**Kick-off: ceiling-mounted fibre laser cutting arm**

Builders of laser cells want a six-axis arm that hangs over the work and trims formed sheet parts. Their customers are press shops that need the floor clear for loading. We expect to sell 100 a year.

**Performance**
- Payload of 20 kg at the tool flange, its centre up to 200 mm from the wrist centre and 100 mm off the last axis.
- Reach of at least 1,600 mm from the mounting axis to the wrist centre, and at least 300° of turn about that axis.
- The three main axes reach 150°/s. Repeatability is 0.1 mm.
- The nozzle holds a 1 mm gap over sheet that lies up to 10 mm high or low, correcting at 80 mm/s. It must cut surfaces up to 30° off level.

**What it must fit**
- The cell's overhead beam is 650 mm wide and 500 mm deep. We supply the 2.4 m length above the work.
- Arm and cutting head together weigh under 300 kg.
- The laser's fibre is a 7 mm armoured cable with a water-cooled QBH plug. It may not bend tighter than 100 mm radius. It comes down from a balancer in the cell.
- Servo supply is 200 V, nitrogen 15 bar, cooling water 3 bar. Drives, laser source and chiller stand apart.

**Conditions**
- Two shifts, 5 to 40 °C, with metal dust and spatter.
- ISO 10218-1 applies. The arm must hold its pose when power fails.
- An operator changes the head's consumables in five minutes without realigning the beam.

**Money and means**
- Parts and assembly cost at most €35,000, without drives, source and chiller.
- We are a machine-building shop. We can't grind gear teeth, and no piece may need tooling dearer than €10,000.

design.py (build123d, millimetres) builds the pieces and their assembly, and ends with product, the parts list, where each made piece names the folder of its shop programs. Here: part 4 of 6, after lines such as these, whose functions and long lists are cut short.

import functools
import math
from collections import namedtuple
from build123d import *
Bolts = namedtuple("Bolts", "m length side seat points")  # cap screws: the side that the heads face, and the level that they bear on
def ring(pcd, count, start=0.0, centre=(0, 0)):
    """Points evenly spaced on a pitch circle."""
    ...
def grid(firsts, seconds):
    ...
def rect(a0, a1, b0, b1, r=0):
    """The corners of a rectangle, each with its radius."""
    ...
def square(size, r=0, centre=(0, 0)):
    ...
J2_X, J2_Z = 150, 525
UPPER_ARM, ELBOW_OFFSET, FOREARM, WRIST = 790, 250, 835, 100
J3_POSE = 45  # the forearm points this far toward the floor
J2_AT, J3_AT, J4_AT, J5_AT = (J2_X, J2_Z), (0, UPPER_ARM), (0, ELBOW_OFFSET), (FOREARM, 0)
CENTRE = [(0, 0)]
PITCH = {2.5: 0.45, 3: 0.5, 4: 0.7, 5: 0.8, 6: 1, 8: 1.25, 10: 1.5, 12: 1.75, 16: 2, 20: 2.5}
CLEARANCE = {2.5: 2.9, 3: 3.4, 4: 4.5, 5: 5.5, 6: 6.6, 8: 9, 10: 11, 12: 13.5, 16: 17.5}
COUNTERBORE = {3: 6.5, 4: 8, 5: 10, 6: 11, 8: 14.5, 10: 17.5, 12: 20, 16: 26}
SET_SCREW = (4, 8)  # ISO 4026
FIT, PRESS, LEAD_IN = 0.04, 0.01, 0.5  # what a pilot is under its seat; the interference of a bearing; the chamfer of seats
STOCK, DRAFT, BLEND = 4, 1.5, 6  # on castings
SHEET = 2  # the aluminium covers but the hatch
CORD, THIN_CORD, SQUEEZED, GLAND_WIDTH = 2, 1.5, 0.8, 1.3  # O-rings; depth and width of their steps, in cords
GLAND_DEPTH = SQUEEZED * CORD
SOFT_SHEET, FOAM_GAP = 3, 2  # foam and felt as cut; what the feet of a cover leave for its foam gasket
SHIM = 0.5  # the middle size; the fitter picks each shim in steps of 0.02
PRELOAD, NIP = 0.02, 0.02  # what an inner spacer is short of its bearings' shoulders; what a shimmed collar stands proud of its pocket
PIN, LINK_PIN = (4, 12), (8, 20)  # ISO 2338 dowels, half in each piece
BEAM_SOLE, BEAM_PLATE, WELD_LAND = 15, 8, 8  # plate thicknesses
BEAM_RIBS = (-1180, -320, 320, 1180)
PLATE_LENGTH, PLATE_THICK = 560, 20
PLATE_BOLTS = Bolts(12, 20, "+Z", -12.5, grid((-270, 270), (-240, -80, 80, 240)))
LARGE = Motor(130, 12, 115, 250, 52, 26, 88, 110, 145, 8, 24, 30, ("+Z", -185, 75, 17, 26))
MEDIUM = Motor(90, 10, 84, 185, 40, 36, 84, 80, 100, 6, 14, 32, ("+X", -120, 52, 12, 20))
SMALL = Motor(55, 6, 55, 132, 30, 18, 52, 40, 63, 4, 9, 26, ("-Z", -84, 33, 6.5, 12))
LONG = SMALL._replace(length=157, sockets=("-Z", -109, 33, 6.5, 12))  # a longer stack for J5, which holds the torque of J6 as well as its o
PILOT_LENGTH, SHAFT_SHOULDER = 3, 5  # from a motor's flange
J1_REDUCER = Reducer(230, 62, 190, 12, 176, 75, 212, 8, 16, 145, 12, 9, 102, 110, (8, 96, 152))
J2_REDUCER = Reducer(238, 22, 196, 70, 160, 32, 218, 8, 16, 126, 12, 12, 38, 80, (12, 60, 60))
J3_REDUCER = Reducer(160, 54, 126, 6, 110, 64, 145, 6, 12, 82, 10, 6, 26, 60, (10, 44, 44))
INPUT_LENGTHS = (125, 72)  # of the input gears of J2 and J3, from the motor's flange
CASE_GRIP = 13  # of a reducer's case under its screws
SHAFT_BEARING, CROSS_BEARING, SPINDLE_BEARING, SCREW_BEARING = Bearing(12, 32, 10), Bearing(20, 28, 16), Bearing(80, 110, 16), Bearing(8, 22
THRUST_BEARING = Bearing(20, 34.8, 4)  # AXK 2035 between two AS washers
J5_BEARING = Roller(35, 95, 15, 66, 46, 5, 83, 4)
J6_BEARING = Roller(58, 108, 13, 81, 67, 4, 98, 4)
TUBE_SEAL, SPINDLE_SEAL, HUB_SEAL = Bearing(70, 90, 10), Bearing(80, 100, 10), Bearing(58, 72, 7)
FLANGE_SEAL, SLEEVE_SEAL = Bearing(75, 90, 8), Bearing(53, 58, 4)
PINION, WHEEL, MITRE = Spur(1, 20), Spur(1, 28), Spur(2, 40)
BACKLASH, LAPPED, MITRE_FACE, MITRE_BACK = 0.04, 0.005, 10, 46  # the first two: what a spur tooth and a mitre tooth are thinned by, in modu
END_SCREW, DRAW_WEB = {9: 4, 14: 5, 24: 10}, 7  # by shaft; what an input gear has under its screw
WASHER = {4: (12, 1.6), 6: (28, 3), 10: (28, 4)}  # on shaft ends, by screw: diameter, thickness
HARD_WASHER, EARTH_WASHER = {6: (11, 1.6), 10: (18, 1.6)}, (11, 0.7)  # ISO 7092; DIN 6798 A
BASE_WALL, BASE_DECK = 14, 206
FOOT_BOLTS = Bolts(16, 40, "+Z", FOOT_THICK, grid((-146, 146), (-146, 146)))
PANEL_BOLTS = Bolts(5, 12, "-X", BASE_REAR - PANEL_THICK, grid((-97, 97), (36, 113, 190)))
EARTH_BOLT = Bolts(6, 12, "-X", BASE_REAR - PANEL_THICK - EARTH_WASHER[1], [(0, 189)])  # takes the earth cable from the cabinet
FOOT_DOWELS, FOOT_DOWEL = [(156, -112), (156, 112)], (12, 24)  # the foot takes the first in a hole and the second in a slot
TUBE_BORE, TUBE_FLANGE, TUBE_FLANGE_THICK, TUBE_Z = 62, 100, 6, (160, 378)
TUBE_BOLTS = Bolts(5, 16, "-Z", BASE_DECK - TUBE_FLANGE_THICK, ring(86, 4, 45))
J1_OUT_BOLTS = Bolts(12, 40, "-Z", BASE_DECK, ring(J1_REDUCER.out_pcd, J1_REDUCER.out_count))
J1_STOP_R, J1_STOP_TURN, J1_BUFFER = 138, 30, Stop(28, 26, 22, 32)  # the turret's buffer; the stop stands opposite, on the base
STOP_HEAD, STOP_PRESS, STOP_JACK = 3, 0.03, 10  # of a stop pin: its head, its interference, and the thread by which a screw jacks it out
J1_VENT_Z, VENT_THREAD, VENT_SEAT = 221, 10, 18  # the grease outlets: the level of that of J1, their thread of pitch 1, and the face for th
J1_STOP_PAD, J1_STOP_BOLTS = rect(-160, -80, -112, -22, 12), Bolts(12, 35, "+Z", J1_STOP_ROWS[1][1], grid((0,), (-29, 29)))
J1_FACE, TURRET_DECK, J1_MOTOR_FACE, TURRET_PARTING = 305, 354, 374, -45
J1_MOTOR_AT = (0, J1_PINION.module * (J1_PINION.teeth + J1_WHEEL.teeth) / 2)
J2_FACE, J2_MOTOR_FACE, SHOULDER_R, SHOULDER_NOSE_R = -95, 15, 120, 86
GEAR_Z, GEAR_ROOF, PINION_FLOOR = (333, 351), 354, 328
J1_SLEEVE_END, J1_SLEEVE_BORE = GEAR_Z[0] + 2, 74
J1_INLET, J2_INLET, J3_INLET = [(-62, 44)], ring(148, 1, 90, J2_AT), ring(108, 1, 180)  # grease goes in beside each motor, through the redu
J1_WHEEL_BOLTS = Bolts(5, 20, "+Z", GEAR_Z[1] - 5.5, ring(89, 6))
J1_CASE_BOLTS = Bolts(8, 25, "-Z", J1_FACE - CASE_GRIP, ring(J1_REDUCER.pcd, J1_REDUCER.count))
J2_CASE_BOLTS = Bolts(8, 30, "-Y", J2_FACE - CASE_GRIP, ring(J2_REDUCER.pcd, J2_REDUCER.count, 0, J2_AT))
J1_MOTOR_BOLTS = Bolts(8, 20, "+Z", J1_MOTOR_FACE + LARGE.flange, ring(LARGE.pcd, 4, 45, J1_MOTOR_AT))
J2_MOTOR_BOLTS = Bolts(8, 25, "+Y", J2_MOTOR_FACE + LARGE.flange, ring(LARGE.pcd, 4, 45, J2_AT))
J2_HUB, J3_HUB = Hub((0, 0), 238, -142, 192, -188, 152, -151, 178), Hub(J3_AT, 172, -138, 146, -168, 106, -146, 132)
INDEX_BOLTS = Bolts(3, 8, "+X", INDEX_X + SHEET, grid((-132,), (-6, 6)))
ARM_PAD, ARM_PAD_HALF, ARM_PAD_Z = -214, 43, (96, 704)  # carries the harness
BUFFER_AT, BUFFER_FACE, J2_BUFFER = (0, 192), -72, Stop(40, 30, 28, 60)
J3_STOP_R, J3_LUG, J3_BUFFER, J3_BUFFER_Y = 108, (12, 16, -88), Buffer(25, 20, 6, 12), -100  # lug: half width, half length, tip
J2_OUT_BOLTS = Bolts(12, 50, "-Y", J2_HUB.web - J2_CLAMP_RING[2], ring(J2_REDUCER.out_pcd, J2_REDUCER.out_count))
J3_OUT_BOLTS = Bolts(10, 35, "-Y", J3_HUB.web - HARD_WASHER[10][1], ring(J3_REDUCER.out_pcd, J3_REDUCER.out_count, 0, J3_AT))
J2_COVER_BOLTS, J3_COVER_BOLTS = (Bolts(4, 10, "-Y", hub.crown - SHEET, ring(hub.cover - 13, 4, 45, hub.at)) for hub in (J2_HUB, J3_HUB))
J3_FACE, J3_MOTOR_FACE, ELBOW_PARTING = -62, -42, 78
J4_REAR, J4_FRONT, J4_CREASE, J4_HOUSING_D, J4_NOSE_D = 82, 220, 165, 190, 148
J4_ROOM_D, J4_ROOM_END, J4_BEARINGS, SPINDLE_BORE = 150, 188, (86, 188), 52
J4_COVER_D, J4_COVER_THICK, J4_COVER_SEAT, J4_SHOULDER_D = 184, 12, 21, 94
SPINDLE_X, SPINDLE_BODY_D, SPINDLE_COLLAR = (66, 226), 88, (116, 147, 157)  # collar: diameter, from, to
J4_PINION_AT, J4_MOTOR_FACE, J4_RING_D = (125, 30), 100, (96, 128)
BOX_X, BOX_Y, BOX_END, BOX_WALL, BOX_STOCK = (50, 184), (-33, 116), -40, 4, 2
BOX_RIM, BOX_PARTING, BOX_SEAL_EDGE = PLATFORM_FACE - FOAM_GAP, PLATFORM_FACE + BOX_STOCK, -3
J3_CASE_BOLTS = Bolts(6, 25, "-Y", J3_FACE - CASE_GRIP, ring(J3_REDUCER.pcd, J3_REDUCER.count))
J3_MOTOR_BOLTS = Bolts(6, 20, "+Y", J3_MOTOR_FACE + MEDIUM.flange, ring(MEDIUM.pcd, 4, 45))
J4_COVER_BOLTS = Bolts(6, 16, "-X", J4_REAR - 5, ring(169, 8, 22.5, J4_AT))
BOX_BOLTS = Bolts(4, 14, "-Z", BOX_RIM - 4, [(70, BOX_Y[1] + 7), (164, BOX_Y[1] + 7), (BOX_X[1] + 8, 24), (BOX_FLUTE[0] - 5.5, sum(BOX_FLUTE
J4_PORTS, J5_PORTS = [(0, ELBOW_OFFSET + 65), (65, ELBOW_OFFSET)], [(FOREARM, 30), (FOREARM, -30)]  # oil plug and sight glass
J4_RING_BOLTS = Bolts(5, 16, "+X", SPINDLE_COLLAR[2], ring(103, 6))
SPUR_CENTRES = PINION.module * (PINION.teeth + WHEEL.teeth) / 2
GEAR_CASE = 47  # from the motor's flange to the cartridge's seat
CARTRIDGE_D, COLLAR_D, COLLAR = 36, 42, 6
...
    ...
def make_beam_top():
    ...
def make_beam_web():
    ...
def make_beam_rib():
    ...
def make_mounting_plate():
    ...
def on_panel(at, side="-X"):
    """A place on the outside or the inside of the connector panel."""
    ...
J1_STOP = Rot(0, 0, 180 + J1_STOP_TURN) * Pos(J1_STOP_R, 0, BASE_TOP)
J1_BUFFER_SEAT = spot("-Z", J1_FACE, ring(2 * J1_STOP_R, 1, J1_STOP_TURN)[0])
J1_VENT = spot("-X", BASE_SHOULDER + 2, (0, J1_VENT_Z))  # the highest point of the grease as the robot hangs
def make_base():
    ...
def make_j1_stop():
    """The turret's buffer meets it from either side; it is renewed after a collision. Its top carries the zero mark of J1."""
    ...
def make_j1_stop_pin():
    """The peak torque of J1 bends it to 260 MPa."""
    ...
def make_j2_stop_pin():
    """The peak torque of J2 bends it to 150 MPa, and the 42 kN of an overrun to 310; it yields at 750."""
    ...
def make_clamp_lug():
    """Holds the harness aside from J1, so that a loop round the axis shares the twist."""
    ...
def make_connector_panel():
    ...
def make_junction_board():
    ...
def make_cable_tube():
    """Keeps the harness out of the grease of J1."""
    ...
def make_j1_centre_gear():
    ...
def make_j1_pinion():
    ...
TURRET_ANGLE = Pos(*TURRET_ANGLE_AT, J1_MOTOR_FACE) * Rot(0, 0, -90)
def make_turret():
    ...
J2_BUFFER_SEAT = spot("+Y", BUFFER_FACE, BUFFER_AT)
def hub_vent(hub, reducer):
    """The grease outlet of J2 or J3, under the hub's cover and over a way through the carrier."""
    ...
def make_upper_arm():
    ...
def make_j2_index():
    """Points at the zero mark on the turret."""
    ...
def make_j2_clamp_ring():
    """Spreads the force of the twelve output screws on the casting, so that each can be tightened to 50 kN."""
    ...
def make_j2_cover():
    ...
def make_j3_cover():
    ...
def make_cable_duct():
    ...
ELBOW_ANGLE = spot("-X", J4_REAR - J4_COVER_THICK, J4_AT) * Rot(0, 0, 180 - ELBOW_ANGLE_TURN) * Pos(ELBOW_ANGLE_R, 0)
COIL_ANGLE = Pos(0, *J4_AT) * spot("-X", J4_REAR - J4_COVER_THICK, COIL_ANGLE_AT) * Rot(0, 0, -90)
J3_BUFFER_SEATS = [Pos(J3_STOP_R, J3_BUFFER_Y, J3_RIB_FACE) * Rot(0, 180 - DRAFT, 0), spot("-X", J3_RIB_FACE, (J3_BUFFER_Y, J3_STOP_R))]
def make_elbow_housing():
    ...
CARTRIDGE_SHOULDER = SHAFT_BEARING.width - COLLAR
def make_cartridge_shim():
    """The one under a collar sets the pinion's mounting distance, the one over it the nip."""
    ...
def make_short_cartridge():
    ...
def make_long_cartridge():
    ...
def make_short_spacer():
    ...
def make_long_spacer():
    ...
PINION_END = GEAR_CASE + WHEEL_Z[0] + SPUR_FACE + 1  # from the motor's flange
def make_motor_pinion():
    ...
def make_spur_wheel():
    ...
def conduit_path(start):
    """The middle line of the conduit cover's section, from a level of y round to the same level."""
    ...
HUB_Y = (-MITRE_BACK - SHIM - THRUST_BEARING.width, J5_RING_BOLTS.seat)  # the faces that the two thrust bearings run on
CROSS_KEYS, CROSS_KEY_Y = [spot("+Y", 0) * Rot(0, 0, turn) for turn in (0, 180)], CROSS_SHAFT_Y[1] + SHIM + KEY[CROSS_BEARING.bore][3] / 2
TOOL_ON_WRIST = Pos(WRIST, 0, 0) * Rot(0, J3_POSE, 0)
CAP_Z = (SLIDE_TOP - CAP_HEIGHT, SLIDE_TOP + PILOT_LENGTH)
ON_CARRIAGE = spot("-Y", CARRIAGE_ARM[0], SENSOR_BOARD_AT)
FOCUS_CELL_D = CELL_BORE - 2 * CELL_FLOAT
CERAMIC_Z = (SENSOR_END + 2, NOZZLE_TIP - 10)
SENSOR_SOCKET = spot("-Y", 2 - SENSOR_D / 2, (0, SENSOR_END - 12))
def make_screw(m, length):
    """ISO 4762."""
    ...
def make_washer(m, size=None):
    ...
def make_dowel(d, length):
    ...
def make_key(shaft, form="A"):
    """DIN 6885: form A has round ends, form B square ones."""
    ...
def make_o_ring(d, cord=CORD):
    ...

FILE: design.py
@piece
def make_lip_seal(size):
    """DIN 3760 A; the air side lies on z = 0."""
    shape = [(0.93, 0), (1, 0.1), (1, 1), (0.74, 1), (0.72, 0.28), (0.3, 0.28), (0.36, 0.9), (0.22, 0.9), (0, 0.72), (0.2, 0.28), (0.22, 0)]
    with BuildPart() as seal:
        add(spun([(size.bore + a * (size.d - size.bore), b * size.width) for a, b in shape]))
    return seal.part


@piece
def make_ball_bearing_ring(size, outer):
    # the outer ring is drawn with its seals and without the balls
    section = 0.32 * (size.d - size.bore)
    land, shoulder = size.bore + section, size.d - section
    with BuildPart() as bearing:
        if outer:
            turned("Z", 0, [(size.d, size.width)], [(shoulder, 0.3), (land + 0.1, size.width - 0.3), (shoulder, size.width)], edge=0)
        else:
            turned("Z", 0, [(land, size.width)], [(size.bore, size.width)], edge=0)
    return bearing.part


@piece
def make_needle_bearing_ring(size, outer):
    # the needles in their cage are drawn as the inner ring
    raceway = (size.bore + size.d) / 2
    with BuildPart() as bearing:
        if outer:
            turned("Z", 0, [(size.d, size.width)], [(size.bore + 1, 1.5), (raceway + FIT, size.width - 1.5), (size.bore + 1, size.width)], edge=0)
        else:
            turned("Z", 1.55, [(raceway, size.width - 1.55)], [(size.bore, size.width - 1.55)], edge=0)
    return bearing.part


@piece
def make_thrust_bearing_ring(size, outer):
    # the needles in their cage are drawn as one with the shaft's washer
    start, end = (0, 1) if outer else (1, size.width)
    with BuildPart() as bearing:
        turned("Z", start, [(size.d, end)], [(size.bore + (0.15 if outer else FIT), end)], edge=0)
    return bearing.part


@piece
def make_roller_bearing_ring(size, outer):
    # the row of crossed rollers is drawn as a ridge on the inner ring
    ridge, middle, gap = size.width / 4, size.width / 2, 0.5
    rim, land, edge = (size.d, size.pitch + gap, -0.6) if outer else (size.bore, size.pitch - gap, 0.6)
    row = [(size.pitch + gap, middle + ridge), (size.pitch + gap + 1.4 * ridge + FIT * outer, middle), (size.pitch + gap, middle - ridge)]
    row = row if outer else [(land, middle + ridge), *row, (land, middle - ridge)]
    with BuildPart() as bearing:
        add(spun([(land, 0), (rim + edge, 0), (rim, 0.3), (rim, size.width - 0.3), (rim + edge, size.width), (land, size.width), *row]))
        if outer:
            clear_for(Bolts(size.outer_m, 0, "+Z", size.width - 4.4, ring(size.outer_pcd, 8, 22.5)), 0, sunk_from=size.width)
        else:
            drill(spots("+Z", size.width, ring(size.inner_pcd, 8)), CLEARANCE[size.inner_m], size.width)
    return bearing.part


# A servo motor has its flange on z = 0, its shaft toward +z and its sockets toward +x.

def motor_socket(motor, hand):
    """The mouth of the power socket (hand 1) or the encoder socket (hand -1)."""
    side, z, x, spacing, _ = motor.sockets
    return Pos(x, hand * spacing, z) * spot(side, 0)


@piece
def make_motor_stator(motor):
    back = motor.cap + motor.brake - motor.length
    with BuildPart() as stator:
        prism("Z", -motor.flange, 0, square(motor.square, 0.14 * motor.square))
        prism("Z", back, 0, octagon(motor.body - 0.5))
        turned("Z", -1, [(motor.pilot - FIT, PILOT_LENGTH)])
        barrel("Z", (0, 0), stepped(back, [(motor.shaft + 6, back + 8), (motor.body / 2 + 1, -2 * motor.flange), (motor.shaft + 6, PILOT_LENGTH)]), Mode.SUBTRACT)
        drill(spots("+Z", 0, ring(motor.pcd, 4, 45)), CLEARANCE[motor.m], motor.flange)
    return stator.part


@piece
def make_motor_brake(motor):
    back = motor.cap - motor.length
    side, z, x, spacing, size = motor.sockets
    with BuildPart() as brake:
        prism("Z", back, back + motor.brake, octagon(motor.body - 0.5))
        chamfer(brake.edges().group_by(Axis.Z)[0], max(1, (motor.body - motor.cap_d) / 2 - 2))
        middle, half = z - 12 * way(side).Z, spacing + size / 2 - 1
        if side == "-Z":  # the sockets stand on the stator, and a flat duct leads to them
            prism("X", 0, x + size / 2 - 0.5, rect(-half, half, middle - 11, middle, 2))
            prism("X", 0, motor.body / 2 + 0.5, rect(-4, 4, back + motor.brake - 4, middle - 2))
        else:
            prism("X", 0, x - 6, rect(-half, half, middle - 11, middle + 11, 2))
        for hand in (-1, 1):
            add(Solid.make_cylinder(size / 2 - 1.5, 11).moved(motor_socket(motor, hand) * Pos(0, 0, -11)))
        prism("Z", back + motor.brake, 0, octagon(motor.body - 0.5), Mode.SUBTRACT)
        barrel("Z", (0, 0), stepped(back, [(motor.shaft + 6, back + 12), (0.7 * motor.body, back + 18), (motor.shaft + 6, 0)]), Mode.SUBTRACT)
    return brake.part


@piece
def make_motor_encoder(motor):
    with BuildPart() as encoder:
        barrel("Z", (0, 0), [(motor.cap_d - 6, -motor.length), (motor.cap_d, motor.cap - motor.length)])
        fillet(encoder.edges().group_by(Axis.Z)[0], motor.cap / 3)
        barrel("Z", (0, 0), [(0.7 * motor.cap_d, 5 - motor.length), (0.7 * motor.cap_d, motor.cap - motor.length)], Mode.SUBTRACT)
    return encoder.part


def motor_key_z(motor):
    return (SHAFT_SHOULDER + motor.shaft_length) / 2


@piece
def make_motor_rotor(motor):
    """Code disc, brake disc, magnets and keyed shaft."""
    back, journal = motor.cap - motor.length, motor.shaft + 6 - FIT
    with BuildPart() as rotor:
        turned("Z", back - 8, [(0.6 * motor.cap_d, back - 6), (journal, back + 12.3), (0.7 * motor.body - 2, back + 17.7), (journal, back + motor.brake + 9),
                               (motor.body / 2, -2 * motor.flange - 1), (journal, SHAFT_SHOULDER), (motor.shaft, motor.shaft_length)], edge=0.3)
        key_seat(Pos(), motor.shaft, motor_key_z(motor))
        tap([spot("+Z", motor.shaft_length)], END_SCREW[motor.shaft], 8 + END_SCREW[motor.shaft] * 1.5)
    return rotor.part


# A cycloidal reducer has the face of its case on z = 0 and its output toward +z; its cranks, discs, pins and shaft seal are not drawn

def carrier_steps(size, play):
    """The carrier, with the two rows of its main bearing."""
    body = min(size.output, size.spigot - 16) + play
    first, last = 6 - size.spigot_length, size.case - 6
    return [(body, first), (body + 8, first + 8), (body, last - 8), (body + 8, last), (body, size.case)]


@piece
def make_reducer_case(size):
    with BuildPart() as case:
        turned("Z", -size.spigot_length, [(size.spigot - FIT, 0), (size.d, size.case)], carrier_steps(size, FIT))
        clear_for(Bolts(size.m, 0, "+Z", CASE_GRIP, ring(size.pcd, size.count)), 0, sunk_from=size.case)
    return case.part


@piece
def make_reducer_carrier(size):
    inside = [(size.sleeve + FIT, 20), (size.sleeve + 12 + FIT, 30), (TUBE_SEAL.bore + 1, size.height)] if size == J1_REDUCER else [(size.sleeve + FIT, size.height)]
    with BuildPart() as carrier:
        turned("Z", 1 - size.spigot_length, [*carrier_steps(size, -FIT)[:-1], (carrier_steps(size, -FIT)[-1][0], size.case + 1), (size.output - FIT, size.height)], inside)
        tap(spots("+Z", size.height, ring(size.out_pcd, size.out_count)), size.out_m, 20)
        pin_holes([output_dowel(size)], LINK_PIN)
        (d, *circles), first = size.ways, 180 if size == J1_REDUCER else -90
        for outlet, inlet in zip(*(ring(pcd, 3, first) for pcd in circles)):
            loft([Face(Wire.make_circle(d / 2, Plane((*at, z)))) for at, z in ((outlet, size.height), (inlet, 1 - size.spigot_length))], ruled=True, mode=Mode.SUBTRACT)
    return carrier.part


@piece
def make_reducer_sleeve():
    """The hollow input of J1."""
    end = J1_FACE - J1_SLEEVE_END
    with BuildPart() as sleeve:
        turned("Z", end, [(J1_REDUCER.sleeve - FIT, 20.05), (J1_REDUCER.sleeve + 12 - FIT, 29.95)], [(J1_SLEEVE_BORE, 29.95)])
        tap(spots("-Z", end, J1_WHEEL_BOLTS.points), J1_WHEEL_BOLTS.m, 12)
    return sleeve.part


@piece
def make_reducer_input(size, motor, length):
    """The input gear of J2 or J3, in its motor's frame."""
    m, floor = END_SCREW[motor.shaft], motor.shaft_length + 1
    with BuildPart() as gear:
        turned("Z", SHAFT_SHOULDER, [(size.sleeve - FIT, length)], [(motor.shaft, floor), (CLEARANCE[m], floor + DRAW_WEB), (COUNTERBORE[m], length)])
        keyway(Pos(), motor.shaft, SHAFT_SHOULDER, floor)
    return gear.part


@piece
def make_hypoid_pinion(length, head):
    # on its shaft, in its cartridge's frame; its teeth and those of the ring gears are not drawn
    with BuildPart() as pinion:
        turned("Z", WHEEL_Z[0] + 1, [(SMALL.shaft, WHEEL_Z[1]), (SHAFT_BEARING.bore, length), (SHAFT_BEARING.bore + 5, length + 3), (HYPOID_D, length + head)], edge=0.3)
        thread(spot("-Z", WHEEL_Z[1]), SHAFT_BEARING.bore, -COLLAR - WHEEL_Z[1] + 1.5, 1)
        key_seat(Pos(), SMALL.shaft, sum(WHEEL_Z) / 2)
        tap([spot("-Z", WHEEL_Z[0] + 1)], END_SCREW[SMALL.shaft], 12)
    return pinion.part


@piece
def make_j4_ring_gear():
    front, back = J4_PINION_AT[0] + HYPOID_GAP, SPINDLE_COLLAR[1]
    with BuildPart() as gear:
        turned("X", front, [(J4_RING_D[1], back)], [(J4_RING_D[0], front + 2), (SPINDLE_BODY_D, back)])
        tap_for(J4_RING_BOLTS, back)
    return gear.part


@piece
def make_j5_ring_gear():
    back = J5_RING_BACK - SHIM
    with BuildPart() as gear:
        turned("Y", J5_RING_FACE, [(WRIST_RING_D[1], back - 0.5), (J5_BEARING.pitch - 6, back)], [(WRIST_RING_D[0], J5_RING_BOLTS.seat), (J5_BEARING.bore, back)])
        clear_for(J5_RING_BOLTS, back)
    return gear.part


@piece
def make_j6_ring_gear():
    back, seat, nose = J6_RING_FACE - 7, CROSS_SHAFT_Y[1] + SHIM, HUB_Y[1] - THRUST_BEARING.width - SHIM
    with BuildPart() as gear:
        turned("Y", back, [(WRIST_RING_D[1], J6_RING_FACE), (44, nose - 2), (CROSS_BOSS, nose)], [(CROSS_BOSS + 0.5, seat), (CROSS_BEARING.bore - PRESS, nose)])
        tap(spots("-Y", back, PULLER_HOLES[1]), PULLER_HOLES[0], J6_RING_FACE - back, through=True)
        for place in CROSS_KEYS:
            keyway(place, CROSS_BEARING.bore, seat, nose)
    return gear.part


def mitre_point(height, across=0.0, shrink=1.0):
    """A point on the back cone of a mitre gear whose apex is the origin: above the pitch circle, and across the tooth."""
    r = MITRE.module * MITRE.teeth / 2
    radius = r + height / math.sqrt(2)
    return Vector(math.sqrt(radius ** 2 - across ** 2), across, r - height / math.sqrt(2)) * shrink


def mitre_gear(hub, bore_d):
    """Straight bevel teeth on a blank about z, one of them on +x; hub: its outline behind the back face."""
    cone = MITRE.module * MITRE.teeth / math.sqrt(2)
    toe, root = 1 - MITRE_FACE / cone, -1.25 * MITRE.module
    heel_root, toe_root = mitre_point(root), mitre_point(root, shrink=toe)
    add(spun([(bore_d, MITRE_FRONT), (2 * toe_root.X - 2, MITRE_FRONT), (2 * toe_root.X, toe_root.Z), (2 * heel_root.X, heel_root.Z), (2 * heel_root.X - 1, MITRE_BACK), *hub, (bore_d, hub[-1][1])]))
    flank = [(h, (cone + h) * half_tooth(MITRE.module, MITRE.teeth * math.sqrt(2), cone + h, LAPPED)) for h in (root - 0.5, *(k * MITRE.module / 2 for k in range(-2, 3)))]
    rim = flank + [(h, -w) for h, w in flank[::-1]]
    ends = [Wire.make_polygon([(mitre_point(h) + Vector(0, w, 0)) * shrink for h, w in rim]) for shrink in (0.995, toe + 0.005)]
    tooth = Solid.make_loft(ends, ruled=True)
    add([tooth.rotate(Axis.Z, 360 * k / MITRE.teeth) for k in range(MITRE.teeth)])


@piece
def make_cross_mitre():
    web = -CROSS_SHAFT_Y[0]
    with BuildPart() as gear:
        mitre_gear([(CROSS_FLANGE + 2, MITRE_BACK)], CROSS_BEARING.bore)
        bore([spot("+Z", MITRE_BACK)], CROSS_FLANGE, MITRE_BACK - web)
        clear_for(MITRE_BOLTS._replace(side="-Z", seat=-MITRE_BOLTS.seat), web, sunk_from=MITRE_FRONT)
    return gear.part


@piece
def make_flange_mitre():
    with BuildPart() as gear:
        mitre_gear([(FLANGE_SEAL.bore, MITRE_BACK + 1), (FLANGE_SEAL.bore, J6_SEAT - 2), (FLANGE_SEAL.bore - 1.5, J6_SEAT),
                    (J6_BEARING.bore - FIT, J6_SEAT), (J6_BEARING.bore - FIT, J6_SEAT + 4)], LINER_D)
        tap(spots("+Z", J6_SEAT, FLANGE_BOLTS.points), FLANGE_BOLTS.m, 9)
    return gear.part


@piece
def make_lock_nut(m, flats, height, pitch=1):
    with BuildPart() as nut:
        prism("Z", 0, height, hexagon(flats))
        tap([spot("+Z", height)], m, height, through=True, pitch=pitch)
    return nut.part


@piece
def make_ball_screw():
    with BuildPart() as screw:
        turned("Z", COUPLING_Z[1] - 14, [(6, CAP_Z[0] - 8), (SCREW_BEARING.bore, CAP_Z[1]), (SCREW_COLLAR[0], CAP_Z[1] + SCREW_COLLAR[1]), (10, NUT_Z[1] + STROKE + 18)], edge=0.3)
        thread(spot("-Z", CAP_Z[0] - 8), SCREW_BEARING.bore, 9.5, 1)
    return screw.part


@piece
def make_ball_nut():
    with BuildPart() as nut:
        turned("Z", NUT_Z[0], [(BALL_NUT_D, NUT_Z[1]), (35, NUT_BOLTS.seat)], [(10 + FIT, NUT_BOLTS.seat)], at=SCREW_AT)
        prism("Z", NUT_Z[0], NUT_BOLTS.seat, rect(0, SLIDE_FRONT, -11, 11), Mode.INTERSECT)
        clear_for(NUT_BOLTS, NUT_Z[1])
    return nut.part


@piece
def make_end_cap():
    """A steel cup in rubber; its closed face lies on z = 0."""
    with BuildPart() as cap:
        turned("Z", -END_CAP, [(CAP_PILOT + 0.2, 0)])
        bore([spot("-Z", -END_CAP)], CAP_PILOT - 4, END_CAP - 2)
    return cap.part


@piece
def make_coupling():
    top, bottom = COUPLING_Z
    with BuildPart() as coupling:
        turned("Z", top, [(COUPLING_D, top + 15), (COUPLING_D - 4, bottom - 13), (COUPLING_D, bottom)], [(SMALL.shaft, bottom - 16), (6, bottom)])
        for shaft, z in COUPLING_HUBS:
            tap([spot("-X", -COUPLING_D / 2, (0, z))], SET_SCREW[0], (COUPLING_D - shaft) / 2 + 1, through=True)
    return coupling.part


RAIL_SECTION = mirrored([(0, 0), (0, RAIL_HALF), (5, RAIL_HALF), (6.5, RAIL_HALF - 1.2), (8, RAIL_HALF), (10, RAIL_HALF), (10, 0)])  # miniature rail, size 15


@piece
def make_rail():
    with BuildPart() as rail:
        prism("Z", RAIL_MIDDLE - RAIL_LENGTH / 2, RAIL_MIDDLE + RAIL_LENGTH / 2, [(SLIDE_FRONT + x, y) for x, y in RAIL_SECTION])
        clear_for(RAIL_BOLTS, SLIDE_FRONT, sunk_from=SLIDE_FRONT + 10)
    return rail.part


@piece
def make_rail_block():
    with BuildPart() as block:
        ends = (RAIL_MIDDLE - 29.4, RAIL_MIDDLE + 29.4)
        prism("Z", *ends, rect(SLIDE_FRONT + 4, CARRIAGE_X[0], -16, 16))
        prism("Z", *ends, inset([(SLIDE_FRONT + x, y) for x, y in RAIL_SECTION], FIT), Mode.SUBTRACT)
        tap(spots("+X", CARRIAGE_X[0], CARRIAGE_BOLTS.points), CARRIAGE_BOLTS.m, 4)
    return block.part


@piece
def make_lens(crown):
    """Plano-convex, with a flat land round its rim."""
    with BuildPart() as lens:
        with BuildSketch(Plane.XZ):
            with BuildLine():
                land = LENS_D / 2 - 2
                Polyline((0, LENS_EDGE + crown), (0, 0), (LENS_D / 2, 0), (LENS_D / 2, LENS_EDGE), (land, LENS_EDGE))
                TangentArc((0, LENS_EDGE + crown), (land, LENS_EDGE), tangent=(1, 0))
            make_face()
        revolve(axis=Axis.Z)
    return lens.part


@piece
def make_window():
    with BuildPart() as glass:
        turned("Z", 0, [WINDOW], edge=0.2)
    return glass.part


@piece
def make_ceramic():
    top, bottom = CERAMIC_Z
    with BuildPart() as ceramic:
        turned("Z", top, [(CERAMIC_D[0] - FIT, top + CERAMIC_COLLAR), (CERAMIC_D[1], bottom)], [(8, bottom)], edge=0.3)
        threaded_bore(spot("+Z", bottom), 11, 6.5)
    return ceramic.part


# The QBH coupling. The plug's two pins drop through the notches of the lock ring into the slots of the receiver; a quarter turn of the ring covers them
# and draws the plug into its cone. Only then do the receiver's two contacts bridge the plug's interlock rings; these are not drawn

SOCKET_TOP, BAYONET_LIP = BAYONET_Z - BAYONET_PIN / 2 + 0.5, BAYONET_Z - BAYONET_PIN / 2
PLUG_PORTS = [spot(side, hand * (PLUG_D / 2 - 1), (0, PLUG_PORTS_Z)) for side, hand in (("+Y", 1), ("-Y", -1))]


@piece
def make_fibre_socket():
    end = COLLIMATOR_TOP + SPIGOT
    with BuildPart() as socket:
        turned("Z", SOCKET_TOP, [(SOCKET_THREAD, SOCKET_TOP + 12), (SOCKET_D, COLLIMATOR_TOP), (SOCKET_THREAD, end)],
               [(PLUG_D + FIT, PLUG_CONE[0]), (PLUG_D, PLUG_NOSE_D + 1, PLUG_CONE[1]), (PLUG_NOSE_D + 1, end)], edge=0)
        thread(spot("-Z", SOCKET_TOP), SOCKET_THREAD, 12, 1)
        relieved_thread(spot("+Z", end), SOCKET_THREAD, SPIGOT)
        prism("X", -SOCKET_D, SOCKET_D, rect(-BAYONET_PIN / 2 - 0.05, BAYONET_PIN / 2 + 0.05, SOCKET_TOP, BAYONET_Z + BAYONET_PIN), Mode.SUBTRACT)
    return socket.part


@piece
def make_fibre_lock_ring():
    end = SOCKET_TOP + 10
    with BuildPart() as nut:
        turned("Z", BAYONET_LIP - 4, [(SOCKET_D, end)], [(PLUG_D + 0.2, BAYONET_LIP), (SOCKET_THREAD - 1, end)])
        threaded_bore(spot("+Z", end), SOCKET_THREAD, end - BAYONET_LIP - 2)
        prism("Z", BAYONET_LIP - 4, BAYONET_LIP, rect(-2, 2, -BAYONET_SPAN / 2 - 0.3, BAYONET_SPAN / 2 + 0.3), Mode.SUBTRACT)
    return nut.part


@piece
def make_fibre_plug():
    # its water jacket is drawn as one cross passage, and its tail goes on as the armoured cable
    with BuildPart() as plug:
        turned("Z", PLUG_TOP, [(PLUG_TAIL[0], PLUG_TOP + PLUG_TAIL[1]), (PLUG_D, PLUG_CONE[0]), (PLUG_D, PLUG_NOSE_D + 1, PLUG_CONE[1]), (PLUG_NOSE_D, PLUG_TIP)])
        barrel("X", (0, BAYONET_Z), [(BAYONET_PIN, -BAYONET_SPAN / 2), (BAYONET_PIN, BAYONET_SPAN / 2)])
        spot_face(PLUG_PORTS, 10, 2)
        tap(PLUG_PORTS, 5, 5.5)
        drill(PLUG_PORTS[:1], 4, PLUG_D - 2)
    return plug.part


@piece
def make_plunger():
    """Its sprung pin ends on z = 0."""
    with BuildPart() as plunger:
        turned("Z", 0, [(1.8, 1), (SET_SCREW[0], SET_SCREW[1])], edge=0.3)
        prism("Z", SET_SCREW[1] - 2, SET_SCREW[1], hexagon(2), Mode.SUBTRACT)
        thread(spot("+Z", SET_SCREW[1]), SET_SCREW[0], SET_SCREW[1] - 1, PITCH[SET_SCREW[0]])
    return plunger.part


@piece
def make_knob():
    """DIN 464 M4 x 6."""
    with BuildPart() as knob:
        turned("Z", -6, [(4, 0), (8, 6), (16, 9.5)], edge=0.3)
        thread(spot("-Z", -6), 4, 6, PITCH[4])
    return knob.part


@piece
def make_fitting(m, pitch, shank, flats, height, passage):
    """Anything that screws into a port: a shank under z = 0, a hexagon, and a round nose."""
    with BuildPart() as fitting:
        turned("Z", -shank, [(m, 0), (flats - 1, height)], edge=0.3)
        prism("Z", 0, min(5, height - 1), hexagon(flats))
        if passage:
            Hole(passage / 2)
        thread(spot("-Z", -shank), m, shank, pitch)
    return fitting.part


@piece
def make_elbow_fitting(hose):
    """M5, with the hose leaving toward +y."""
    with BuildPart() as elbow:
        turned("Z", -4, [(5, 0), (8, ELBOW_FITTING[1] + 4)], edge=0.3)
        barrel("Y", (0, ELBOW_FITTING[1]), [(hose + 5, -4.5), (hose + 5, ELBOW_FITTING[0])])
        barrel("Z", (0, 0), [(2.5, -4), (2.5, ELBOW_FITTING[1])], Mode.SUBTRACT)
        barrel("Y", (0, ELBOW_FITTING[1]), [(hose, -2), (hose, ELBOW_FITTING[0])], Mode.SUBTRACT)
        thread(spot("-Z", -4), 5, 4, PITCH[5])
    return elbow.part


@piece
def make_sensor_socket():
    """Its centre contact reaches the contact pin."""
    reach = CONTACT_AT[1] - CONTACT_PIN[0] / 2 - SENSOR_SOCKET.position.Y
    with BuildPart() as socket:
        turned("Z", -reach, [(1, -5), (5, 0), (6, 5)], edge=0.3)
        prism("Z", 0, 4, hexagon(7))
        thread(spot("-Z", -5), 5, 5, PITCH[5])
    return socket.part


@piece
def make_buffer(size):
    with BuildPart() as buffer:
        turned("Z", -size.stud, [(size.m, 0), (size.d, size.height)], edge=0)
        fillet(buffer.edges().group_by(Axis.Z)[-1], size.height / 5)
        thread(spot("-Z", -size.stud), size.m, size.stud, PITCH[size.m])
    return buffer.part


@piece
def make_buffer_sleeve(size):
    with BuildPart() as sleeve:
        turned("Z", 0, [(size.d, size.height - STOP_HEAD)], [(size.pin - 0.2, size.height - STOP_HEAD)])
    return sleeve.part


def clip_eye(d):
    """The middle of a P-clip's loop, from its screw hole; the bundle runs along y."""
    return Vector(d / 2 + CLIP_BAND + CLIP_LUG, 0, d / 2 + CLIP_BAND)


@piece
def make_clip(d):
    eye = clip_eye(d)
    with BuildPart() as clip:
        with BuildSketch(Plane.XZ):
            Polygon((-6, 0), (eye.X, 0), (eye.X, CLIP_BAND), (-6, CLIP_BAND), align=None)
            with Locations((eye.X, eye.Z)):
                Circle(eye.Z)
                Circle(d / 2, mode=Mode.SUBTRACT)
        extrude(amount=CLIP_WIDTH / 2, both=True)
        Hole(CLEARANCE[5] / 2)
    return clip.part


@piece
def make_panel_socket():
    with BuildPart() as socket:
        plate(93, 43, SOCKET_BOLTS.seat, 4)
        plate(73, 43, 27, 4)
        prism("Z", 9, 15, rect(-37.8, 37.8, -4, 32, 3))  # the locking lever, folded down
        prism("Z", 9, 15, rect(-36.5, 36.5, 21.5, 27), Mode.SUBTRACT)
        prism("Z", -SOCKET_BACK, 0, rect(-31, 31, -16.5, 16.5, 2))
        prism("Z", 14, 27, rect(-33, 33, -18, 18, 2), Mode.SUBTRACT)
        drill(spots("+Z", 14, grid(range(-21, 22, 7), (-12.5, -7.5, -2.5, 2.5, 7.5, 12.5))), 2, 8)
        clear_for(SOCKET_BOLTS, 0)
    return socket.part


@piece
def make_battery_box():
    rim = LID_BOLTS.seat - 3
    with BuildPart() as box:
        prism("Z", -BATTERY_DEPTH, rim, square(BATTERY_SQUARE, 19))
        plate(BATTERY_SQUARE + 7, BATTERY_SQUARE + 7, BATTERY_BOLTS.seat, 4)
        drill(spots("+Z", rim, CELLS), CELL[0] + 0.9, CELL[1])
        clear_for(BATTERY_BOLTS, 0)
        tap_for(LID_BOLTS, rim)
    return box.part


@piece
def make_battery_lid():
    with BuildPart() as lid:
        prism("Z", LID_BOLTS.seat - 3, LID_BOLTS.seat, square(BATTERY_SQUARE, 19))
        clear_for(LID_BOLTS, LID_BOLTS.seat - 3)
    return lid.part


@piece
def make_cell():
    with BuildPart() as cell:
        turned("Z", 0, [(CELL[0], CELL[1] - 1.5), (9, CELL[1])])
    return cell.part


@piece
def make_standoff(m=3, height=STANDOFF, flats=5.5):
    with BuildPart() as standoff:
        prism("Z", 0, height, hexagon(flats))
        turned("Z", -m - 2, [(m, 0)], edge=0)
        thread(spot("-Z", -m - 2), m, m + 2, PITCH[m])
        tap([spot("+Z", height)], m, 1.5 * m, through=True)
    return standoff.part


def make_pillar():
    return make_standoff(5, PILLAR, 10)


@piece
def make_grommet():
    """Guides the harness into the cable tube without gripping it."""
    with BuildPart() as grommet:
        turned("Z", -4, [(TUBE_SEAL.bore, 0), (TUBE_BORE + 0.4, 16)], [(GUIDE_BORE + 10, GUIDE_BORE, 4), (GUIDE_BORE, 8), (GUIDE_BORE, GUIDE_BORE + 10, 16)], edge=1)
    return grommet.part


@piece
def make_bay_grommet():
    with BuildPart() as grommet:
        turned("Z", -FOREARM_WALL - 2, [(ENTRY_D + 0.4, 0), (ENTRY_D + 6, 2)], [(BAY_BUNDLE_D, 2)], edge=1)
    return grommet.part


@piece
def make_edge_trim():
    """Keeps the fibre off the cut edge of the conduit cover."""
    mouth, path = CONDUIT_X[1], conduit_path(FOREARM_INNER + 6)
    with BuildPart() as trim:
        bent("X", mouth - TRIM_GRIP, mouth + (TRIM_THICK - SHEET) / 2, path, TRIM_THICK)
        bent("X", *CONDUIT_X, path, SHEET - 0.2, Mode.SUBTRACT)
    return trim.part


@piece
def make_cable_entry(size, wall, d):
    """Stands on a cover's gasket; its two lips take the cover's wall between them, and the cable runs along y."""
    with BuildPart() as entry:
        for start, end, over in ((-2, 0, 2), (0, wall, 0.2), (wall, wall + 2, 2)):
            prism("Y", start, end, rect(-size / 2 - over, size / 2 + over, 0, size + over))
        drill([spot("-Y", -2, (0, size / 2))], d, wall + 4)
    return entry.part


# ======== Places

def aimed(place, direction):
    """The place, turned about its z so that x points that way."""
    return Location(Plane(place.position, Vector(*direction).normalized(), Plane(place).z_dir))


MOUNT_HEIGHT = J2_Z + UPPER_ARM + ELBOW_OFFSET * math.cos(math.radians(J3_POSE)) + (FOREARM + WRIST) * math.sin(math.radians(J3_POSE)) + NOZZLE_TIP  # the nozzle stands on z = 0
BASE = Location(Plane((0, 0, MOUNT_HEIGHT), (0, -1, 0), (0, 0, -1)))
ARM = BASE * Pos(J2_X, 0, J2_Z)
ELBOW = ARM * Pos(0, 0, UPPER_ARM) * Rot(0, -J3_POSE, 0)
FORE = ELBOW * Pos(0, 0, ELBOW_OFFSET)
HAND = FORE * Pos(FOREARM, 0, 0)

TOOL = HAND * TOOL_ON_WRIST
OPTICS, SCREW = TOOL * Pos(*BEAM_AT), TOOL * Pos(*SCREW_AT)
COUPLING = SCREW * Rot(0, 0, -90)
SOLE = BASE * Pos(0, 0, -PLATE_THICK - BEAM_SOLE)

J1_DRIVE, J2_DRIVE, J3_DRIVE = BASE * spot("-Z", J1_FACE), BASE * spot("-Y", J2_FACE, J2_AT), ELBOW * spot("-Y", J3_FACE)
J3_OUTPUT = ARM * spot("-Y", J3_FACE, J3_AT)
J1_MOTOR = BASE * aimed(spot("-Z", J1_MOTOR_FACE, J1_MOTOR_AT), (0, -1, 0))
J2_MOTOR = BASE * aimed(spot("-Y", J2_MOTOR_FACE, J2_AT), (0, 0, -1))
J3_MOTOR = ELBOW * aimed(spot("-Y", J3_MOTOR_FACE), (0, 0, 1))
SLIDE_MOTOR = TOOL * aimed(spot("+Z", SHELF_Z[0], SCREW_AT), (0, -1, 0))
WRIST_MOTORS = [ELBOW * aimed(spot("+Z", J4_MOTOR_FACE, J4_MOTOR_AT), (-1, 0, 0)), *(FORE * aimed(spot("+X", FOREARM_END, at), (0, -1, 0)) for at in (J5_MOTOR_AT, J6_MOTOR_AT))]
SPUR_STAGES = [(ELBOW, "+Z", J4_MOTOR_FACE, J4_MOTOR_AT, J4_PINION_AT), (FORE, "+X", FOREARM_END, J5_MOTOR_AT, J5_PINION_AT), (FORE, "+X", FOREARM_END, J6_MOTOR_AT, J6_PINION_AT)]
# each pinion points a tooth at its wheel, and each wheel a gap at its pinion
ROTORS = [link * aimed(spot(side, level, motor), point(side, 0, *shaft) - point(side, 0, *motor)) for link, side, level, motor, shaft in SPUR_STAGES]
CARTRIDGES = [rotor * Pos(SPUR_CENTRES, 0, GEAR_CASE) * Rot(0, 0, 180 / WHEEL.teeth) for rotor in ROTORS]
CARTRIDGE_LENGTHS = (SHORT_CARTRIDGE, LONG_CARTRIDGE, LONG_CARTRIDGE)
GLAND, THIN_GLAND = Pos(0, 0, -GLAND_DEPTH / 2), Pos(0, 0, -SQUEEZED * THIN_CORD / 2)
CROSS = HAND * spot("+Y", 0)
SHAFT_BEARINGS = [place * Pos(0, 0, z) for place, length in zip(CARTRIDGES, CARTRIDGE_LENGTHS) for z in (PRELOAD - COLLAR, length - SHAFT_BEARING.width)]
CROSS_BEARINGS = [CROSS * Pos(0, 0, y) for y in (HUB_Y[1], HUB_Y[0] - CROSS_BEARING.width)]
THRUST_BEARINGS = [HAND * spot(side, y) for side, y in zip(("+Y", "-Y"), HUB_Y)]
SPINDLE_BEARINGS = [FORE * spot("+X", x) for x in J4_BEARINGS]
SCREW_BEARINGS = [SCREW * Pos(0, 0, z) for z in (CAP_Z[0] + PRELOAD, CAP_Z[1] - SCREW_BEARING.width)]
CROSS_TURN = Rot(0, 180 / MITRE.teeth, 0)
SHAFT_ENDS = [*(rotor * Pos(0, 0, PINION_END) for rotor in ROTORS), *(place * spot("-Z", WHEEL_Z[0]) for place in CARTRIDGES)]
J1_SHAFT_END, CROSS_END = J1_MOTOR * Pos(0, 0, LARGE.shaft_length + 1), HAND * spot("-Y", CROSS_SHAFT_Y[1])
PANEL_SOCKETS, BATTERY = [BASE * on_panel(at) for at in (POWER_SOCKET, SIGNAL_SOCKET)], BASE * on_panel(BATTERY_AT)
JUNCTION, SENSOR = BASE * on_panel(JUNCTION_AT, "+X") * Pos(0, 0, STANDOFF), TOOL * ON_CARRIAGE * Pos(0, 0, STANDOFF)
GREASE_INLETS = [link * place for link, *ports in ((BASE, "+Z", J1_MOTOR_FACE, J1_INLET), (BASE, "+Y", J2_MOTOR_FACE, J2_INLET), (ELBOW, "+Y", J3_MOTOR_FACE, J3_INLET)) for place in spots(*ports)]
GREASE_OUTLETS = [BASE * J1_VENT, ARM * hub_vent(J2_HUB, J2_REDUCER), ARM * hub_vent(J3_HUB, J3_REDUCER)]
OIL_PORTS = [*(ELBOW * place for place in spots("-X", J4_REAR - J4_COVER_THICK, J4_PORTS)), *(FORE * place for place in spots("-Y", J5_COVER_BOLTS.seat, J5_PORTS))]
HEAD_ELBOWS = [TOOL * aimed(spot("-Y", -HEAD_SQUARE / 2, at), (-1, 0, 0)) for at in (GAS_PORT, WATER_OUT)]
PLUG_ELBOWS = [OPTICS * aimed(place, direction) for place, direction in zip(PLUG_PORTS, ((-1, 0, -1), (1, 0, 1)))]
BONDS = [BASE * on_panel(PANEL_BOND_AT, "+X"), ARM * spot("-Y", ARM_PAD, ARM_BOND_AT)]
LINK_PINS = [frame * output_dowel(size) for frame, size in ((J1_DRIVE, J1_REDUCER), (J2_DRIVE, J2_REDUCER), (J3_OUTPUT, J3_REDUCER))]
PINS = [FORE * spot("+X", SPINDLE_X[1], FOREARM_DOWEL), HAND * spot("-Y", HUB_FACE, HUB_DOWEL), *(HAND * place for place in spots("+X", WRIST + ADAPTER_THICK, WEDGE_DOWELS)),
        *(TOOL * place for place in spots("+X", BRACKET_X[0], BRACKET_DOWELS) + spots("+X", CARRIAGE_X[1], HEAD_DOWELS))]
ON_CELL = Pos(0, 0, (FOCUS_CELL_D - HEAD_SQUARE) / 2)
ANGLES, ANGLE_TOP = [BASE * TURRET_ANGLE, ELBOW * ELBOW_ANGLE, ELBOW * COIL_ANGLE], spot("+Y", 0, (0, ANGLE_HEIGHT - 8))
PILLARS = [ANGLES[0] * aimed(ANGLE_TOP, (-1, 0, 0)), FORE * aimed(spot("+Y", MOUTH_PAD, MOUTH_CLIP_AT), (0, 0, 1)), FORE * aimed(spot("+Y", FOREARM_PAD, FOREARM_CLIP_AT), (0, 0, 1))]
ROOT_CLIPS = [PILLARS[0] * Pos(0, 0, PILLAR), BASE * aimed(spot("+Z", LUG_Z[1], (LUG_X, LUG_CLIP)), (0, 1, 0))]
TRUNK_CLIPS = [BASE * aimed(spot("+Z", TURRET_CLIP_FACE, TURRET_CLIP_AT), (-2, -1, 0)),
               *(ARM * aimed(place, (-1, 0, slant)) for place, slant in zip(spots("-Y", ARM_PAD, ARM_CLIPS), (0, 0, -0.4))), ANGLES[1] * aimed(ANGLE_TOP, (0, 0, 1))]
MOUTH_CLIP, FOREARM_CLIP = (pillar * Pos(0, 0, PILLAR) for pillar in PILLARS[1:])
LEAD_CLIP, SHELF_CLIP = TOOL * aimed(spot("-X", BRACKET_X[0], LEAD_CLIP_AT), (0, -1, 0)), TOOL * spot("-Y", -BRACKET_HALF, SHELF_CLIP_AT)
FIBRE_SWIVEL, LIMITER = ANGLES[2] * aimed(spot("-Y", -ANGLE_THICK, (0, ANGLE_HEIGHT - 8)), (1, 0, 1)), OPTICS * Rot(0, 0, LIMITER_HEADING)
UNIONS = [FORE * place for place in spots("+X", UNION_X, UNION_PORTS + UNION_PLUGS)]
J4_ENTRY = ELBOW * aimed(spot("-Z", BOX_RIM, (BOX_X[0] + lean(BOX_PARTING - BOX_RIM), J4_MOTOR_AT[1])), (0, 1, 0)) * Rot(-DRAFT, 0, 0)
SENSOR_ENTRIES = [TOOL * ON_CARRIAGE * Rot(0, 0, turn) * Pos(0, -SENSOR_BOX[1] / 2, FOAM_GAP) for turn in (0, 180)]


def single(m, length, seat):
    return Bolts(m, length, "+Z", seat, CENTRE)


SCREWS = {  # name: the pattern, and the frames that it stands in
    "Plate screw": (PLATE_BOLTS, BASE), "Foot screw": (FOOT_BOLTS, BASE), "Panel screw": (PANEL_BOLTS, BASE), "Earth screw": (EARTH_BOLT, BASE), "Tube screw": (TUBE_BOLTS, BASE),
    "Socket screw": (SOCKET_BOLTS, *PANEL_SOCKETS), "Battery box screw": (BATTERY_BOLTS, BATTERY), "Lid screw": (LID_BOLTS, BATTERY), "Junction screw": (JUNCTION_BOLTS, JUNCTION),
    "J1 output screw": (J1_OUT_BOLTS, BASE), "J1 case screw": (J1_CASE_BOLTS, BASE), "J1 wheel screw": (J1_WHEEL_BOLTS, BASE), "J1 motor screw": (J1_MOTOR_BOLTS, BASE),
    "J1 pinion screw": (single(10, 20, WASHER[10][1]), J1_SHAFT_END), "J1 stop screw": (J1_STOP_BOLTS, BASE * J1_STOP), "Bond screw": (single(5, 8, LUG_THICK), *BONDS),
    "J2 case screw": (J2_CASE_BOLTS, BASE), "J2 motor screw": (J2_MOTOR_BOLTS, BASE), "J2 output screw": (J2_OUT_BOLTS, ARM), "J2 cover screw": (J2_COVER_BOLTS, ARM), "Index screw": (INDEX_BOLTS, ARM),
    "J2 input screw": (single(10, 25, LARGE.shaft_length + 1 + DRAW_WEB), J2_MOTOR),
    "J3 case screw": (J3_CASE_BOLTS, ELBOW), "J3 motor screw": (J3_MOTOR_BOLTS, ELBOW), "J3 output screw": (J3_OUT_BOLTS, ARM), "J3 cover screw": (J3_COVER_BOLTS, ARM),
    "J3 input screw": (single(5, 20, MEDIUM.shaft_length + 1 + DRAW_WEB), J3_MOTOR),
    "Duct screw": (DUCT_BOLTS, ARM), "Bracket screw": (ANGLE_BOLTS, *ANGLES), "Lug screw": (LUG_BOLTS, BASE), "Union plate screw": (UNION_BOLTS, FORE),
    "Clip screw": (single(5, 8, CLIP_BAND), ROOT_CLIPS[0], *TRUNK_CLIPS, FOREARM_CLIP, LEAD_CLIP, MOUTH_CLIP, ROOT_CLIPS[1], SHELF_CLIP, FIBRE_SWIVEL), "Fairlead screw": (FAIRLEAD_BOLTS, FORE),
    "J4 cover screw": (J4_COVER_BOLTS, ELBOW), "J4 ring screw": (J4_RING_BOLTS, FORE), "J4 case screw": (J4_CASE_BOLTS, ELBOW), "J4 motor screw": (J4_MOTOR_BOLTS, ELBOW),
    "Motor cover screw": (BOX_BOLTS, ELBOW), "Shaft end screw": (single(4, 12, WASHER[4][1]), *SHAFT_ENDS),
    "Forearm screw": (FOREARM_BOLTS, FORE), "Hatch screw": (HATCH_BOLTS, FORE), "Upper conduit screw": (CONDUIT_BOLTS[0], FORE), "Lower conduit screw": (CONDUIT_BOLTS[1], FORE),
    "Wrist screw": (WRIST_BOLTS, FORE), "Wrist motor screw": (WRIST_MOTOR_BOLTS, FORE), "J5 bearing screw": (J5_BEARING_BOLTS, FORE), "J5 cover screw": (J5_COVER_BOLTS, FORE),
    "J5 ring screw": (J5_RING_BOLTS, HAND), "Hub screw": (HUB_BOLTS, HAND), "Cross shaft screw": (single(6, 12, WASHER[6][1]), CROSS_END),
    "Wrist case screw": (WRIST_CASE_BOLTS, FORE), "Mitre screw": (MITRE_BOLTS, HAND * CROSS_TURN),
    "J6 bearing screw": (J6_BEARING_BOLTS, HAND), "Flange screw": (FLANGE_BOLTS, HAND), "Adapter screw": (ADAPTER_BOLTS, HAND), "Wedge screw": (WEDGE_BOLTS, HAND),
    "Slide bracket screw": (BRACKET_BOLTS, TOOL), "Slide body screw": (SLIDE_BOLTS, TOOL), "Slide motor screw": (SLIDE_MOTOR_BOLTS, TOOL), "Bearing cap screw": (CAP_BOLTS, TOOL),
    "Nut screw": (NUT_BOLTS, TOOL), "Rail screw": (RAIL_BOLTS, TOOL), "Carriage screw": (CARRIAGE_BOLTS, TOOL), "Head screw": (HEAD_BOLTS, TOOL), "Drawer screw": (DRAWER_BOLTS, TOOL),
    "Limiter screw": (LIMITER_BOLT, LIMITER), "Cuff screw": (CUFF_BOLT, LIMITER), "Guard screw": (GUARD_BOLTS, TOOL), "Sensor board screw": (SENSOR_BOARD_BOLTS, SENSOR), "Sensor cover screw": (SENSOR_BOX_BOLTS, TOOL * ON_CARRIAGE),
}


def screw_places(name):
    bolts, *frames = SCREWS[name]
    return [frame * place for frame in frames for place in spots(bolts.side, bolts.seat, bolts.points)]


def screws(name):
    return [place * make_screw(*SCREWS[name][0][:2]) for place in screw_places(name)]


if __name__ == "__main__":
    assembly = Compound(children=[
        SOLE * make_beam_sole(),  # Beam sole-1
        *[SOLE * spot("+X", x, (0, -WEB_HEIGHT / 2)) * make_beam_web() for x in (RIB_WIDTH / 2, -RIB_WIDTH / 2 - BEAM_PLATE)],  # Beam web
        *[SOLE * spot("+Y", y - BEAM_PLATE / 2, (0, -WEB_HEIGHT / 2)) * make_beam_rib() for y in BEAM_RIBS],  # Beam rib
        SOLE * Pos(0, 0, -WEB_HEIGHT - BEAM_PLATE) * make_beam_top(),  # Beam top-1
        BASE * make_mounting_plate(),  # Mounting plate-1
        *[BASE * Pos(*at, -FOOT_DOWEL[1] / 2) * make_dowel(*FOOT_DOWEL) for at in FOOT_DOWELS],  # Foot dowel

        BASE * make_base(),  # Base-1
        BASE * J1_STOP * make_j1_stop(),  # J1 stop-1
        *[place * Pos(0, 0, -LINK_PIN[1] / 2) * make_dowel(*LINK_PIN) for place in LINK_PINS],  # Link dowel
        *[place * Pos(0, 0, -PIN[1] / 2) * make_dowel(*PIN) for place in PINS],  # Locating pin
        BASE * make_connector_panel(),  # Connector panel-1
        *[place * make_panel_socket() for place in PANEL_SOCKETS],  # Panel socket
        BATTERY * make_battery_box(),  # Battery box-1
        BATTERY * make_battery_lid(),  # Battery lid-1
        *[BATTERY * Pos(*at, LID_BOLTS.seat - 3 - CELL[1]) * make_cell() for at in CELLS],  # Cell
        *[BASE * on_panel(at) * make_fitting(12, 1, UNION_SHANK, 15, 14, HOSE) for at in HOSE_PORTS],  # Bulkhead fitting
        *[BASE * on_panel(at, "+X") * make_lock_nut(12, 17, 4) for at in HOSE_PORTS],  # Panel nut
        BASE * on_panel(EARTH_BOLT.points[0]) * make_washer(EARTH_BOLT.m, EARTH_WASHER),  # Earth washer-1
        *[JUNCTION * Pos(*at, -STANDOFF) * make_standoff() for at in JUNCTION_BOLTS.points],  # Standoff
        JUNCTION * make_junction_board(),  # Junction board-1
        BASE * make_cable_tube(),  # Cable tube-1
        BASE * spot("-Z", BASE_DECK) * GLAND * make_o_ring(TUBE_SEAL.bore),  # Tube O-ring-1
        *[BASE * spot(side, z) * make_grommet() for side, z in zip(("+Z", "-Z"), TUBE_Z)],  # Grommet
        BASE * make_clamp_lug(),  # Clamp lug-1

        J1_DRIVE * make_reducer_case(J1_REDUCER),  # J1 reducer case-1
        J1_DRIVE * make_reducer_carrier(J1_REDUCER),  # J1 reducer carrier-1
        J1_DRIVE * make_reducer_sleeve(),  # J1 reducer input-1
        J1_DRIVE * spot("-Z", J1_REDUCER.height) * GLAND * make_o_ring(J1_REDUCER.o_ring),  # J1 output O-ring-1
        J1_DRIVE * GLAND * make_o_ring(J1_REDUCER.spigot),  # J1 case O-ring-1
        BASE * make_j1_centre_gear(),  # J1 centre gear-1
        BASE * make_turret(),  # Turret-1
        BASE * J1_BUFFER_SEAT * make_j1_stop_pin(),  # J1 stop pin-1
        BASE * J1_BUFFER_SEAT * make_buffer_sleeve(J1_BUFFER),  # J1 buffer-1
        BASE * spot("-Z", GEAR_ROOF + TUBE_SEAL.width) * make_lip_seal(TUBE_SEAL),  # Tube seal-1
        *[place * make_motor_stator(LARGE) for place in (J1_MOTOR, J2_MOTOR)],  # Large motor stator
        *[place * make_motor_brake(LARGE) for place in (J1_MOTOR, J2_MOTOR)],  # Large motor brake
        *[place * make_motor_encoder(LARGE) for place in (J1_MOTOR, J2_MOTOR)],  # Large motor encoder
        *[place * make_motor_rotor(LARGE) for place in (J1_MOTOR, J2_MOTOR)],  # Large motor rotor
        *[place * key_place(LARGE.shaft, motor_key_z(LARGE)) * make_key(LARGE.shaft) for place in (J1_MOTOR, J2_MOTOR)],  # Large key
        *[place * spot("-Z", 0) * THIN_GLAND * make_o_ring(flange_o_ring(LARGE), THIN_CORD) for place in (J1_MOTOR, J2_MOTOR)],  # Large motor O-ring
        J1_MOTOR * make_j1_pinion(),  # J1 pinion-1
        J1_SHAFT_END * make_washer(10),  # J1 pinion washer-1

        J2_DRIVE * make_reducer_case(J2_REDUCER),  # J2 reducer case-1
        J2_DRIVE * make_reducer_carrier(J2_REDUCER),  # J2 reducer carrier-1

        J2_MOTOR * make_reducer_input(J2_REDUCER, LARGE, INPUT_LENGTHS[0]),  # J2 reducer input-1
        J2_DRIVE * GLAND * make_o_ring(J2_REDUCER.spigot),  # J2 case O-ring-1
        J2_DRIVE * spot("-Z", J2_REDUCER.height) * GLAND * make_o_ring(J2_REDUCER.o_ring),  # J2 output O-ring-1
        ARM * make_upper_arm(),  # Upper arm-1
        ARM * make_j2_clamp_ring(),  # J2 clamp ring-1
        *[ARM * place * make_washer(10, HARD_WASHER[10]) for place in spots("-Y", J3_HUB.web, J3_OUT_BOLTS.points)],  # J3 output washer
        ARM * spot("-Y", J2_HUB.crown) * make_j2_cover(),  # J2 cover-1
        ARM * make_j2_index(),  # J2 index-1
        ARM * spot("-Y", J3_HUB.crown, J3_AT) * make_j3_cover(),  # J3 cover-1
        ARM * J2_BUFFER_SEAT * make_j2_stop_pin(),  # J2 stop pin-1
        ARM * J2_BUFFER_SEAT * make_buffer_sleeve(J2_BUFFER),  # Buffer-1
        ARM * make_cable_duct(),  # Cable duct-1

        J3_DRIVE * make_reducer_case(J3_REDUCER),  # J3 reducer case-1
        J3_OUTPUT * make_reducer_carrier(J3_REDUCER),  # J3 reducer carrier-1
        J3_MOTOR * make_reducer_input(J3_REDUCER, MEDIUM, INPUT_LENGTHS[1]),  # J3 reducer input-1
        J3_DRIVE * GLAND * make_o_ring(J3_REDUCER.spigot),  # J3 case O-ring-1
        J3_DRIVE * spot("-Z", J3_REDUCER.height) * GLAND * make_o_ring(J3_REDUCER.o_ring),  # J3 output O-ring-1
        J3_MOTOR * make_motor_stator(MEDIUM),  # Medium motor stator-1
        J3_MOTOR * make_motor_brake(MEDIUM),  # Medium motor brake-1
        J3_MOTOR * make_motor_encoder(MEDIUM),  # Medium motor encoder-1
        J3_MOTOR * make_motor_rotor(MEDIUM),  # Medium motor rotor-1
        J3_MOTOR * key_place(MEDIUM.shaft, motor_key_z(MEDIUM)) * make_key(MEDIUM.shaft),  # Medium key-1
        J3_MOTOR * spot("-Z", 0) * THIN_GLAND * make_o_ring(flange_o_ring(MEDIUM), THIN_CORD),  # Medium motor O-ring-1
        ELBOW * make_elbow_housing(),  # Elbow housing-1
        *[ELBOW * place * make_buffer(J3_BUFFER) for place in J3_BUFFER_SEATS],  # J3 buffer
        *[place * make_fitting(6, 1, 5.5, 7, 10, 0) for place in GREASE_INLETS],  # Grease nipple
        *[place * make_fitting(VENT_THREAD, 1, 8, 14, 4, 0) for place in GREASE_OUTLETS],  # Grease plug

        *[place * make_motor_stator(SMALL) for place in WRIST_MOTORS[::2]],  # Small motor stator
        *[place * make_motor_brake(SMALL) for place in WRIST_MOTORS[::2]],  # Small motor brake
        *[place * make_motor_encoder(SMALL) for place in WRIST_MOTORS[::2]],  # Small motor encoder
        *[place * make_motor_rotor(SMALL) for place in ROTORS[::2]],  # Small motor rotor
        WRIST_MOTORS[1] * make_motor_stator(LONG),  # Long motor stator-1
        WRIST_MOTORS[1] * make_motor_brake(LONG),  # Long motor brake-1
        WRIST_MOTORS[1] * make_motor_encoder(LONG),  # Long motor encoder-1
        ROTORS[1] * make_motor_rotor(LONG),  # Long motor rotor-1
        *[place * spot("-Z", 0) * THIN_GLAND * make_o_ring(flange_o_ring(SMALL), THIN_CORD) for place in WRIST_MOTORS],  # Small motor O-ring
        *[place * key_place(SMALL.shaft, motor_key_z(SMALL)) * make_key(SMALL.shaft) for place in ROTORS],  # Small key
        *[place * key_place(SMALL.shaft, sum(WHEEL_Z) / 2) * make_key(SMALL.shaft) for place in CARTRIDGES],  # Small key
        *[place * make_motor_pinion() for place in ROTORS],  # Motor pinion
        *[place * make_spur_wheel() for place in CARTRIDGES],  # Spur wheel
        *[place * make_washer(4) for place in SHAFT_ENDS],  # Shaft end washer
        *[place * spot("-Z", PRELOAD - COLLAR) * make_lock_nut(12, 18, LOCK_NUT) for place in CARTRIDGES],  # Pinion nut
        *[place * THIN_GLAND * make_o_ring(COLLAR_D, THIN_CORD) for place in CARTRIDGES],  # Cartridge O-ring
        *[place * Pos(0, 0, z - SHIM) * make_cartridge_shim() for place in CARTRIDGES for z in (0, -COLLAR)],  # Cartridge shim
        CARTRIDGES[0] * make_short_cartridge(),  # Short cartridge-1
        CARTRIDGES[0] * Pos(0, 0, CARTRIDGE_SHOULDER + PRELOAD) * make_short_spacer(),  # Short spacer-1
        *[place * make_long_cartridge() for place in CARTRIDGES[1:]],  # Long cartridge
        *[place * Pos(0, 0, CARTRIDGE_SHOULDER + PRELOAD) * make_long_spacer() for place in CARTRIDGES[1:]],  # Long spacer
